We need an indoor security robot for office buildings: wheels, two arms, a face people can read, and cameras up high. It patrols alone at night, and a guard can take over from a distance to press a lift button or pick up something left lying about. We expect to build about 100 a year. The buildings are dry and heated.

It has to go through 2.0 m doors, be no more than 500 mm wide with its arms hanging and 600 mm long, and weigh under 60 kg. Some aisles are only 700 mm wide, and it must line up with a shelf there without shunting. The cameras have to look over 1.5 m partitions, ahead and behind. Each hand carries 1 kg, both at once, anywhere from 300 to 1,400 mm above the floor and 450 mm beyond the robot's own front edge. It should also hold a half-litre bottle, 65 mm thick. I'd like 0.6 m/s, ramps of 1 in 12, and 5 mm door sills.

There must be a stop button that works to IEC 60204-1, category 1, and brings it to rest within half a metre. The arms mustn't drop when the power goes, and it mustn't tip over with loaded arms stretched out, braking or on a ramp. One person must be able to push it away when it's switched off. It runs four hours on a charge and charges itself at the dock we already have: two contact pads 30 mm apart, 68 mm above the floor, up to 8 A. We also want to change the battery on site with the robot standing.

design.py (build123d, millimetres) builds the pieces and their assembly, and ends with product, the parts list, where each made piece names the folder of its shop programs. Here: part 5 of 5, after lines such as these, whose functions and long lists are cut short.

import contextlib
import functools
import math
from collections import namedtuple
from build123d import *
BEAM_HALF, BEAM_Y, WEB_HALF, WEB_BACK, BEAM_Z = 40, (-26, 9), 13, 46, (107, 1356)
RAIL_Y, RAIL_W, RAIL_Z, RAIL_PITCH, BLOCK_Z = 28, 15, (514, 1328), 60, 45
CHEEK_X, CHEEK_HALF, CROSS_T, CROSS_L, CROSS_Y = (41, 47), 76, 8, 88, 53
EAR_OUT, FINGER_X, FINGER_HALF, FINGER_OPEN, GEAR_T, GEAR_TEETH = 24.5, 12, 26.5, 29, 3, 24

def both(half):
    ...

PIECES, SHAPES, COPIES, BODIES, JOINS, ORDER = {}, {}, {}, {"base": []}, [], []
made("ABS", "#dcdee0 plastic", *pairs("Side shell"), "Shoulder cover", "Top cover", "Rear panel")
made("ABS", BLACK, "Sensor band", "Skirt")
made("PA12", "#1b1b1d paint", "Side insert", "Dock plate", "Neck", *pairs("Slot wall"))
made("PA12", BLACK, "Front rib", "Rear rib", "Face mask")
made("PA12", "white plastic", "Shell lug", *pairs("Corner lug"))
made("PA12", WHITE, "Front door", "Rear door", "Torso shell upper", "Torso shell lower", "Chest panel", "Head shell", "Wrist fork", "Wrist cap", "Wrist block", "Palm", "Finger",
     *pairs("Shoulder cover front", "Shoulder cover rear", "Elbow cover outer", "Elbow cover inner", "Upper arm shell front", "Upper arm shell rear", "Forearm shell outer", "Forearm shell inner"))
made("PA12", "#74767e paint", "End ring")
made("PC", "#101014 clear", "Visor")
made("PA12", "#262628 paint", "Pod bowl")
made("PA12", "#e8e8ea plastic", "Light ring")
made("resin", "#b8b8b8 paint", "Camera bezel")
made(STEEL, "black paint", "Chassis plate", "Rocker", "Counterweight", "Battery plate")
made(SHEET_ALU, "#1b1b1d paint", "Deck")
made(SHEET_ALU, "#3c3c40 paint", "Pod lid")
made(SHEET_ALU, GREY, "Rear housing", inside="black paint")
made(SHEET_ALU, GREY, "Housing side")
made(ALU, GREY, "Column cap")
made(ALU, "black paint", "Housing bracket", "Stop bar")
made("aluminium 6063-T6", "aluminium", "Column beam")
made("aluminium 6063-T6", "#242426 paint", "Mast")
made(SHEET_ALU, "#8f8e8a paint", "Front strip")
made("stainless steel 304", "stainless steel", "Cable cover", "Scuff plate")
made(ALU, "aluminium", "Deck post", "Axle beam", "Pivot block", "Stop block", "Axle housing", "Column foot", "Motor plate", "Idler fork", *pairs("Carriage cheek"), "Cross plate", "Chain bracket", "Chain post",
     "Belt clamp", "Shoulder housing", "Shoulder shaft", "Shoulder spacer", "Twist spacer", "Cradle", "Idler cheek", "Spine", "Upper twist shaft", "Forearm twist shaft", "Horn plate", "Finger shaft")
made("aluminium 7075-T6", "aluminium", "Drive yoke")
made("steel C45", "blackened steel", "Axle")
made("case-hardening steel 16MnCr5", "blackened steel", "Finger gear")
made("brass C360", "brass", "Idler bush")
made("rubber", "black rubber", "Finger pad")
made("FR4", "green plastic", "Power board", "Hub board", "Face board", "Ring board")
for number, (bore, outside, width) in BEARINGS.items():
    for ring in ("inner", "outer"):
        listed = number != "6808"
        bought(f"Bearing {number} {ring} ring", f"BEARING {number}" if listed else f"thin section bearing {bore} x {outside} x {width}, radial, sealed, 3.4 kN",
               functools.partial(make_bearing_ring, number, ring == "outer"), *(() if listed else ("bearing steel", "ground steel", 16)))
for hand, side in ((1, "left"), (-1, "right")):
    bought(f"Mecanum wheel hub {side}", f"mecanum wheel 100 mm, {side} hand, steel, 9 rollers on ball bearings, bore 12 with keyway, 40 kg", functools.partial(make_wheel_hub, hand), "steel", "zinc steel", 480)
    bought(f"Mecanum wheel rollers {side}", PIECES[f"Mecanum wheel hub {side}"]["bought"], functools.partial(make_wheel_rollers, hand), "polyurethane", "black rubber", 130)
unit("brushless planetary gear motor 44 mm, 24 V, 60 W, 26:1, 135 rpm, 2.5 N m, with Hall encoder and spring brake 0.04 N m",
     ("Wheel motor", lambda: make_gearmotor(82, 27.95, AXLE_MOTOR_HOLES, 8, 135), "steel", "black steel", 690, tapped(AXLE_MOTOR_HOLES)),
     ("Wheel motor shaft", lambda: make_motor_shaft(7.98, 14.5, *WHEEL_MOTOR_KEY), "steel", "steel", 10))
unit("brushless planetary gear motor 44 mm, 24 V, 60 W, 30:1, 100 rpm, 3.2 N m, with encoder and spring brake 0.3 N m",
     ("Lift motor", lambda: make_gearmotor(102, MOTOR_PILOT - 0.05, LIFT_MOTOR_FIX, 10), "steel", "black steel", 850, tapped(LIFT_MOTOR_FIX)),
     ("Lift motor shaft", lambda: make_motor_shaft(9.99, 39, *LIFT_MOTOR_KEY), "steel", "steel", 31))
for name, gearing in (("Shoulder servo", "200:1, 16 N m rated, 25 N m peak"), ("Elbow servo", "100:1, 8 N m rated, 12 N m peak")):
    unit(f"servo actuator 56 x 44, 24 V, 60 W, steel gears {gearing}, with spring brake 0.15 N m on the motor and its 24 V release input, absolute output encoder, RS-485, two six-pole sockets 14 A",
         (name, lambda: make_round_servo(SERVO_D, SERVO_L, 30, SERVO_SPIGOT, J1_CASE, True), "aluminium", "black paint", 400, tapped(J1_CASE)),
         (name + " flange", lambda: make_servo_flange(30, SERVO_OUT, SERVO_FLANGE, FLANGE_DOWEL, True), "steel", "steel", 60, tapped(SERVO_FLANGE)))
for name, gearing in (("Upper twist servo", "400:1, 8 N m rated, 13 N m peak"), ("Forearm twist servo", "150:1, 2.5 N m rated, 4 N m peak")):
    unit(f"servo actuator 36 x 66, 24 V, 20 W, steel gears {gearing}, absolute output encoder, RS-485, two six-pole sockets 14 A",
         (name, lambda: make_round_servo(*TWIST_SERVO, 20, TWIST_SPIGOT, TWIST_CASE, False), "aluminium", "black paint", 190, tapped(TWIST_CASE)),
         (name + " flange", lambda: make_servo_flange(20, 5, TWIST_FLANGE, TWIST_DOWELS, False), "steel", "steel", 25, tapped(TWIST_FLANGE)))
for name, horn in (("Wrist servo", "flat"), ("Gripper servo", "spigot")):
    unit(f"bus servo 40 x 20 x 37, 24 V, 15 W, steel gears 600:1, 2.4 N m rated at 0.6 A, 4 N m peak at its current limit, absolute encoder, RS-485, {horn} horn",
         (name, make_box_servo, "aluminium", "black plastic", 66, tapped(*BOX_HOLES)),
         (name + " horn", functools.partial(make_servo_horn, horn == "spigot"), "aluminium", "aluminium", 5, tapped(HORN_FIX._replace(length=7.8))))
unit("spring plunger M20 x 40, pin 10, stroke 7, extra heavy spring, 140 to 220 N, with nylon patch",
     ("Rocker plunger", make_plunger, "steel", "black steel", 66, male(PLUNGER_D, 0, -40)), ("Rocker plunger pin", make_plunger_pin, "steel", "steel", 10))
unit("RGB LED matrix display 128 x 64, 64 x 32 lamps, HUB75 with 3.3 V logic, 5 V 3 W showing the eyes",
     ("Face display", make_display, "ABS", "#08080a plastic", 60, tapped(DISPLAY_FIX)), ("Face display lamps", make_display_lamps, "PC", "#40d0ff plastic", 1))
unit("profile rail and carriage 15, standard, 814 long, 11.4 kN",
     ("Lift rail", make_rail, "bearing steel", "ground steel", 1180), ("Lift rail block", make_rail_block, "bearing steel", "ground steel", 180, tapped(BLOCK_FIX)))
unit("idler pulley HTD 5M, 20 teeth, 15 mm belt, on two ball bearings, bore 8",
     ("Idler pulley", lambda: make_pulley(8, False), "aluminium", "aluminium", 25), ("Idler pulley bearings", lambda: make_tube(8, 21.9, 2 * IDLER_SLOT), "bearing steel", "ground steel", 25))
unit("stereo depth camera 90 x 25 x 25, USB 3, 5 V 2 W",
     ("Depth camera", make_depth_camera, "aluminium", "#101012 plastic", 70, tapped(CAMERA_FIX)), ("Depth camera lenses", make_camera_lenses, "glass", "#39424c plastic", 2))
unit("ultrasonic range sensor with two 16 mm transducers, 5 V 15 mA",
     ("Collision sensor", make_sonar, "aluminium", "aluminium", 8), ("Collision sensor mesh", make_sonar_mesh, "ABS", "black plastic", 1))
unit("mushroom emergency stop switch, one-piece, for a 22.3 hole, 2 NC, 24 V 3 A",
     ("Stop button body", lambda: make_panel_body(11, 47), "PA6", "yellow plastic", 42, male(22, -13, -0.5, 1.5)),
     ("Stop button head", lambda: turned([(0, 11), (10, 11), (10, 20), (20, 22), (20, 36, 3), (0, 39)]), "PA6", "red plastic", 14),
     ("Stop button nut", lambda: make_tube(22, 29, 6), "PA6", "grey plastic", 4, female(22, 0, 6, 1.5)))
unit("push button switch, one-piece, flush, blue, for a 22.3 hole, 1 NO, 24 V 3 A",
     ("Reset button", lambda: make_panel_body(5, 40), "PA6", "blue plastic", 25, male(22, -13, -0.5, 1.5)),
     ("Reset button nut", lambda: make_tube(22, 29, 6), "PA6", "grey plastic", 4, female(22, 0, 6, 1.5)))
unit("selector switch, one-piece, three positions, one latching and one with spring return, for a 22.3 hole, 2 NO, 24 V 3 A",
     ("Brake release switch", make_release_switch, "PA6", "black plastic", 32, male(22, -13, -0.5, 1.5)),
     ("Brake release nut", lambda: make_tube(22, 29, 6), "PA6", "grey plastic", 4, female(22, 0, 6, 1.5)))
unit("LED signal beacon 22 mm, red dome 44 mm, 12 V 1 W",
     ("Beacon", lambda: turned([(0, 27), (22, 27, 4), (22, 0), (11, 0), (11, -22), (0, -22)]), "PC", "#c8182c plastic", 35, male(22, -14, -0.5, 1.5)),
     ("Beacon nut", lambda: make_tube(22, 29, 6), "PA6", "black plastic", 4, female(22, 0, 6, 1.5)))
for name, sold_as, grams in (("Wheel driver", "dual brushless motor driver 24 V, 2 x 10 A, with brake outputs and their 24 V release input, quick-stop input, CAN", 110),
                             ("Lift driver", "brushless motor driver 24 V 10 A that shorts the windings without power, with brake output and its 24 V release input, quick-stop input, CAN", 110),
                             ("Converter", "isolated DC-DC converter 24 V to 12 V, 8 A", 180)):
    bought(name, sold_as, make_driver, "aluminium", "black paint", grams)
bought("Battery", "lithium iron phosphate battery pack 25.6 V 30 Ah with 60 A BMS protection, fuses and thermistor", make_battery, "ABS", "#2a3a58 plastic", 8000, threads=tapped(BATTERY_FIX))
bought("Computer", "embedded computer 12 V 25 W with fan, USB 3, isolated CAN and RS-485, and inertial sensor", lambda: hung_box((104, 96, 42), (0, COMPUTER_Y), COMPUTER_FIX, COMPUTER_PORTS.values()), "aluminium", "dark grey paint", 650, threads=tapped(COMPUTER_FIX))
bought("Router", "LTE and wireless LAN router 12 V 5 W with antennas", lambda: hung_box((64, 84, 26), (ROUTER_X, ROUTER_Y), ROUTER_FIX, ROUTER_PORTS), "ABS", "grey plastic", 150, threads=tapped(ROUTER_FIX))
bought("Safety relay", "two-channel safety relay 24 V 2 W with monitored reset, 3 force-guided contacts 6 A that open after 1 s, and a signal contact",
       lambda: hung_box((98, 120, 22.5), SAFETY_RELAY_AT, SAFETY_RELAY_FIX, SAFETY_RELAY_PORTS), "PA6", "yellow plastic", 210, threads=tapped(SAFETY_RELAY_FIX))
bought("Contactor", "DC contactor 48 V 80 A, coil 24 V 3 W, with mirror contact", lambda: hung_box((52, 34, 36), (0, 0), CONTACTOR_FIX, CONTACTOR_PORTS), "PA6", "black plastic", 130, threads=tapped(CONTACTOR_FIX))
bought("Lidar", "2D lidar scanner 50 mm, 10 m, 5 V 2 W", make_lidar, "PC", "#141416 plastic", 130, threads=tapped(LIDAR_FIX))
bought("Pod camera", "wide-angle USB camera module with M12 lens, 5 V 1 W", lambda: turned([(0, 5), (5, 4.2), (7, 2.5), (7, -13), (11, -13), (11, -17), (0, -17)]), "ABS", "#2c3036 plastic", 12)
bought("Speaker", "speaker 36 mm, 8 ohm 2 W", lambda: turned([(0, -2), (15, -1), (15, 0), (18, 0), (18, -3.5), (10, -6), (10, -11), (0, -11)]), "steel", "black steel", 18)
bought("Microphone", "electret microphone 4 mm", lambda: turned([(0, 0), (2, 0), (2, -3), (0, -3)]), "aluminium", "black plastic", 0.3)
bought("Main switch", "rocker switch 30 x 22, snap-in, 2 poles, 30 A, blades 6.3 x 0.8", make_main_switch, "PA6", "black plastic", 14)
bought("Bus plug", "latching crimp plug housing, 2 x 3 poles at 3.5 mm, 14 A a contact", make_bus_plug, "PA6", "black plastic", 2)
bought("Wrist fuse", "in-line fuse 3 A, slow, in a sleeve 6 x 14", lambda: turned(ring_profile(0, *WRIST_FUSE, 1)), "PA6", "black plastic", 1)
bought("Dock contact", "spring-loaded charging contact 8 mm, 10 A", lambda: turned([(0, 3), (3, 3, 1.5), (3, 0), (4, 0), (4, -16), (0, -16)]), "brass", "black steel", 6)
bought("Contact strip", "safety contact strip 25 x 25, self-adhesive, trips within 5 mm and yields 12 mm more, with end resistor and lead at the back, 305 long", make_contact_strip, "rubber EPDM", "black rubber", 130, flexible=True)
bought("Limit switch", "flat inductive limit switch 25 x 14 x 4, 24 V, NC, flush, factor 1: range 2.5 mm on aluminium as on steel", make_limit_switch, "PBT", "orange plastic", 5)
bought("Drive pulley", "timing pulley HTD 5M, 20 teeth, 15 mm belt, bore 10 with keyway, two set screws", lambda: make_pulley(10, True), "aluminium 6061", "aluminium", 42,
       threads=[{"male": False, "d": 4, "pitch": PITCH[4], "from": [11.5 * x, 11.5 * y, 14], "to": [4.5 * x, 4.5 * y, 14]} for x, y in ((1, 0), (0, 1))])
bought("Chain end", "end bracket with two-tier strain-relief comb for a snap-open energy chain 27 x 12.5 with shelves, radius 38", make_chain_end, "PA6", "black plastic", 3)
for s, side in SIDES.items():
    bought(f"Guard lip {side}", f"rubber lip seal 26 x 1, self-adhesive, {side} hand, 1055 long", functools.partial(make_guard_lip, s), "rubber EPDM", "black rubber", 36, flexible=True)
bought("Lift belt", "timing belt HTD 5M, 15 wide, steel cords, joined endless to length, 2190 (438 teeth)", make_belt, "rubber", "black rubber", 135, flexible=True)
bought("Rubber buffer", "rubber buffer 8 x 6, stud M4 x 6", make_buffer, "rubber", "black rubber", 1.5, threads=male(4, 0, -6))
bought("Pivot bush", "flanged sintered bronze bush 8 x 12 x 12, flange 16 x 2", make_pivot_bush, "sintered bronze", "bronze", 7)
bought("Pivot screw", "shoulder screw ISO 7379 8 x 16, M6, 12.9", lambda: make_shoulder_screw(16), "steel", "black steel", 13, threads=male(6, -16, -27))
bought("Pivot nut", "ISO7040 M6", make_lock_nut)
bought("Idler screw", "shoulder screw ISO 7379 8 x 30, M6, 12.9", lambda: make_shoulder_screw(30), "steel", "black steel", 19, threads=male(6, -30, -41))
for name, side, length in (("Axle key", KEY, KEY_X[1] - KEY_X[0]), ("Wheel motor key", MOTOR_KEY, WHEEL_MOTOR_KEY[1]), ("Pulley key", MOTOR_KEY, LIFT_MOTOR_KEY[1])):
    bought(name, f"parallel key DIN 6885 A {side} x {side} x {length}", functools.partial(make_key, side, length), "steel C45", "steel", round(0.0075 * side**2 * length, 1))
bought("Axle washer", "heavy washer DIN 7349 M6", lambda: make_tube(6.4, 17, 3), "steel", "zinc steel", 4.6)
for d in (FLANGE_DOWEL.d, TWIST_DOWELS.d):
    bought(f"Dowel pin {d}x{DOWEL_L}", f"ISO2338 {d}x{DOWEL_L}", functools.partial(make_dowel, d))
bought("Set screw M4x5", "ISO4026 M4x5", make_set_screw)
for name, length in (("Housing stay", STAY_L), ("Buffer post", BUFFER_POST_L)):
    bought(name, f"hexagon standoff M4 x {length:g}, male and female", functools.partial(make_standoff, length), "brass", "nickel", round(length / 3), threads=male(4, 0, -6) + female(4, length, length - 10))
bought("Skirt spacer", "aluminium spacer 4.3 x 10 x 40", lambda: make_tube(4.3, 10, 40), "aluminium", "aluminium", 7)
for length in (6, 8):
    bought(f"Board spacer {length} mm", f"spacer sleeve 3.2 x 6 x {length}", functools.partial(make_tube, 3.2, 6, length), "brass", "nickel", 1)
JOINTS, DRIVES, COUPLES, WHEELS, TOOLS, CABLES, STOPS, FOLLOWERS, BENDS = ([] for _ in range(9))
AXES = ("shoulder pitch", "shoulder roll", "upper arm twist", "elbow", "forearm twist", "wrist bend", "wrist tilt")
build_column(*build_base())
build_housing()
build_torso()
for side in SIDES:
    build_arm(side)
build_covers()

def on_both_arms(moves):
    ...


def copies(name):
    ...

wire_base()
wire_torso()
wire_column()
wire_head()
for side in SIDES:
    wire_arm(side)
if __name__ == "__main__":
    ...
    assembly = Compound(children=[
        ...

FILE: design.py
        *copies("Wrist block"),  # Wrist block
        *copies("Wrist cap"),  # Wrist cap
        *copies("Wrist fork"),  # Wrist fork
        *copies("Axle key"),  # Axle key
        *copies("Axle washer"),  # Axle washer
        *copies("Battery"),  # Battery
        *copies("Beacon"),  # Beacon
        *copies("Beacon nut"),  # Beacon nut
        *copies("Bearing 6001 inner ring"),  # Bearing 6001 inner ring
        *copies("Bearing 6001 outer ring"),  # Bearing 6001 outer ring
        *copies("Bearing 6802 inner ring"),  # Bearing 6802 inner ring
        *copies("Bearing 6802 outer ring"),  # Bearing 6802 outer ring
        *copies("Bearing 6805 inner ring"),  # Bearing 6805 inner ring
        *copies("Bearing 6805 outer ring"),  # Bearing 6805 outer ring
        *copies("Bearing 6808 inner ring"),  # Bearing 6808 inner ring
        *copies("Bearing 6808 outer ring"),  # Bearing 6808 outer ring
        *copies("Bearing 6902 inner ring"),  # Bearing 6902 inner ring
        *copies("Bearing 6902 outer ring"),  # Bearing 6902 outer ring
        *copies("Board spacer 6 mm"),  # Board spacer 6 mm
        *copies("Board spacer 8 mm"),  # Board spacer 8 mm
        *copies("Brake release nut"),  # Brake release nut
        *copies("Brake release switch"),  # Brake release switch
        *copies("Buffer post"),  # Buffer post
        *copies("Bus plug"),  # Bus plug
        *copies("Button screw M2.5x6"),  # Button screw M2.5x6
        *copies("Button screw M3x12"),  # Button screw M3x12
        *copies("Button screw M3x8"),  # Button screw M3x8
        *copies("Button screw M4x10"),  # Button screw M4x10
        *copies("Button screw M4x8"),  # Button screw M4x8
        *copies("Button screw M6x16"),  # Button screw M6x16
        *copies("Cable bush 12 x 5"),  # Cable bush 12 x 5
        *copies("Cable bush 14 x 4"),  # Cable bush 14 x 4
        *copies("Cable bush 16 x 8"),  # Cable bush 16 x 8
        *copies("Cable bush 18 x 5"),  # Cable bush 18 x 5
        *copies("Cable bush 40 x 4"),  # Cable bush 40 x 4
        *copies("Cap screw M2.5x10"),  # Cap screw M2.5x10
        *copies("Cap screw M2.5x8"),  # Cap screw M2.5x8
        *copies("Cap screw M3x10"),  # Cap screw M3x10
        *copies("Cap screw M3x12"),  # Cap screw M3x12
        *copies("Cap screw M3x14"),  # Cap screw M3x14
        *copies("Cap screw M3x16"),  # Cap screw M3x16
        *copies("Cap screw M3x25"),  # Cap screw M3x25
        *copies("Cap screw M3x30"),  # Cap screw M3x30
        *copies("Cap screw M3x8"),  # Cap screw M3x8
        *copies("Cap screw M4x10"),  # Cap screw M4x10
        *copies("Cap screw M4x12"),  # Cap screw M4x12
        *copies("Cap screw M4x16"),  # Cap screw M4x16
        *copies("Cap screw M4x20"),  # Cap screw M4x20
        *copies("Cap screw M4x30"),  # Cap screw M4x30
        *copies("Cap screw M4x50"),  # Cap screw M4x50
        *copies("Cap screw M4x8 with nylon patch"),  # Cap screw M4x8 with nylon patch
        *copies("Cap screw M5x10"),  # Cap screw M5x10
        *copies("Cap screw M5x12"),  # Cap screw M5x12
        *copies("Cap screw M5x14"),  # Cap screw M5x14
        *copies("Cap screw M5x35"),  # Cap screw M5x35
        *copies("Cap screw M6x12 with nylon patch"),  # Cap screw M6x12 with nylon patch
        *copies("Cap screw M6x16 with nylon patch"),  # Cap screw M6x16 with nylon patch
        *copies("Cap screw M6x20"),  # Cap screw M6x20
        *copies("Cap screw M6x30"),  # Cap screw M6x30
        *copies("Cap screw M6x35"),  # Cap screw M6x35
        *copies("Cap screw M8x16"),  # Cap screw M8x16
        *copies("Chain end"),  # Chain end
        *copies("Collision sensor"),  # Collision sensor
        *copies("Collision sensor mesh"),  # Collision sensor mesh
        *copies("Computer"),  # Computer
        *copies("Contact strip"),  # Contact strip
        *copies("Contactor"),  # Contactor
        *copies("Converter"),  # Converter
        *copies("Countersunk screw M3x10"),  # Countersunk screw M3x10
        *copies("Countersunk screw M3x6"),  # Countersunk screw M3x6
        *copies("Countersunk screw M3x8"),  # Countersunk screw M3x8
        *copies("Countersunk screw M4x10"),  # Countersunk screw M4x10
        *copies("Countersunk screw M4x16"),  # Countersunk screw M4x16
        *copies("Countersunk screw M5x16"),  # Countersunk screw M5x16
        *copies("Countersunk screw M6x16"),  # Countersunk screw M6x16
        *copies("Depth camera"),  # Depth camera
        *copies("Depth camera lenses"),  # Depth camera lenses
        *copies("Dock contact"),  # Dock contact
        *copies("Dowel pin 3x8"),  # Dowel pin 3x8
        *copies("Dowel pin 4x8"),  # Dowel pin 4x8
        *copies("Drive pulley"),  # Drive pulley
        *copies("Elbow servo"),  # Elbow servo
        *copies("Elbow servo flange"),  # Elbow servo flange
        *copies("Face display"),  # Face display
        *copies("Face display lamps"),  # Face display lamps
        *copies("Forearm twist servo"),  # Forearm twist servo
        *copies("Forearm twist servo flange"),  # Forearm twist servo flange
        *copies("Gripper servo"),  # Gripper servo
        *copies("Gripper servo horn"),  # Gripper servo horn
        *copies("Guard lip left"),  # Guard lip left
        *copies("Guard lip right"),  # Guard lip right
        *copies("Housing stay"),  # Housing stay
        *copies("Idler pulley"),  # Idler pulley
        *copies("Idler pulley bearings"),  # Idler pulley bearings
        *copies("Idler screw"),  # Idler screw
        *copies("Lidar"),  # Lidar
        *copies("Lift belt"),  # Lift belt
        *copies("Lift driver"),  # Lift driver
        *copies("Lift motor"),  # Lift motor
        *copies("Lift motor shaft"),  # Lift motor shaft
        *copies("Lift rail"),  # Lift rail
        *copies("Lift rail block"),  # Lift rail block
        *copies("Limit switch"),  # Limit switch
        *copies("Main switch"),  # Main switch
        *copies("Mecanum wheel hub left"),  # Mecanum wheel hub left
        *copies("Mecanum wheel hub right"),  # Mecanum wheel hub right
        *copies("Mecanum wheel rollers left"),  # Mecanum wheel rollers left
        *copies("Mecanum wheel rollers right"),  # Mecanum wheel rollers right
        *copies("Microphone"),  # Microphone
        *copies("Pivot bush"),  # Pivot bush
        *copies("Pivot nut"),  # Pivot nut
        *copies("Pivot screw"),  # Pivot screw
        *copies("Pod camera"),  # Pod camera
        *copies("Pulley key"),  # Pulley key
        *copies("Reset button"),  # Reset button
        *copies("Reset button nut"),  # Reset button nut
        *copies("Rocker plunger"),  # Rocker plunger
        *copies("Rocker plunger pin"),  # Rocker plunger pin
        *copies("Router"),  # Router
        *copies("Rubber buffer"),  # Rubber buffer
        *copies("Safety relay"),  # Safety relay
        *copies("Set screw M4x5"),  # Set screw M4x5
        *copies("Shoulder servo"),  # Shoulder servo
        *copies("Shoulder servo flange"),  # Shoulder servo flange
        *copies("Skirt spacer"),  # Skirt spacer
        *copies("Speaker"),  # Speaker
        *copies("Stop button body"),  # Stop button body
        *copies("Stop button head"),  # Stop button head
        *copies("Stop button nut"),  # Stop button nut
        *copies("Tapping screw 2.2x9.5"),  # Tapping screw 2.2x9.5
        *copies("Tapping screw 2.9x13"),  # Tapping screw 2.9x13
        *copies("Tapping screw 2.9x16"),  # Tapping screw 2.9x16
        *copies("Tapping screw 2.9x9.5"),  # Tapping screw 2.9x9.5
        *copies("Tapping screw 4.2x13"),  # Tapping screw 4.2x13
        *copies("Tapping screw 4.2x16"),  # Tapping screw 4.2x16
        *copies("Tapping screw 4.2x19"),  # Tapping screw 4.2x19
        *copies("Upper twist servo"),  # Upper twist servo
        *copies("Upper twist servo flange"),  # Upper twist servo flange
        *copies("Wheel driver"),  # Wheel driver
        *copies("Wheel motor"),  # Wheel motor
        *copies("Wheel motor key"),  # Wheel motor key
        *copies("Wheel motor shaft"),  # Wheel motor shaft
        *copies("Wrist fuse"),  # Wrist fuse
        *copies("Wrist servo"),  # Wrist servo
        *copies("Wrist servo horn"),  # Wrist servo horn
    ])

    product = {
        "name": "Wheeled dual-arm service robot with mecanum wheels",
        "yearly": 100,
        "pieces": PIECES,
        "bodies": BODIES,
        "joins": JOINS,
        "joints": JOINTS,
        "stops": STOPS,
        "couples": COUPLES,
        "followers": FOLLOWERS,
        "bends": BENDS,
        "drives": DRIVES,
        "tools": TOOLS,
        "rolls": {"along": [0, -1, 0], "wheels": WHEELS},
        "cables": CABLES,
        "tolerances": {"Cross plate": {"features": [{"at": [x, 0, 0], "place": 0.02} for x in both(CHEEK_X[0])]},
                       "Column beam": {"features": [{"at": [x, RAIL_Y, sum(RAIL_Z) / 2], "place": 0.02} for x in both(WEB_HALF)]}},
        "order": ORDER,
        "show": [
            {"move": {"roll": 300, **on_both_arms({"shoulder pitch": 25, "shoulder roll": 12, "upper arm twist": -20, "elbow": 25})}, "seconds": 1.3},
            {"move": {"lift": -330, **on_both_arms({"shoulder pitch": 60, "elbow": -5, "forearm twist": -22, "wrist bend": -30, "wrist tilt": -23, "gripper": FINGER_OPEN})}, "seconds": 1.8},
            {"move": on_both_arms({"shoulder roll": -8, "gripper": 5}), "seconds": 0.6},
            {"move": {"lift": 40, **on_both_arms({"shoulder pitch": 45, "elbow": 40, "forearm twist": 50})}, "seconds": 1.6},
            {"light": True, "seconds": 0.3},
            {"move": {"roll": 0, "lift": 0, **on_both_arms(dict.fromkeys([*AXES, "gripper"], 0))}, "seconds": 1.4},
        ],
        # With the torso at the top and a kilogram in each outstretched hand it tips at 11 degrees forward and 12 sideways; at rest at 13 backward, with both loads swung right back at 8, which the controls keep them from.
        # Stretched forward it bears 1.9 m/s2 of braking: the drivers then ramp at 0.4, and the wheels' brakes alone give 1.4.
        "spec": {"grams": 54000, "volts": 25.6, "watts": 150, "run_hours": 4},
    }
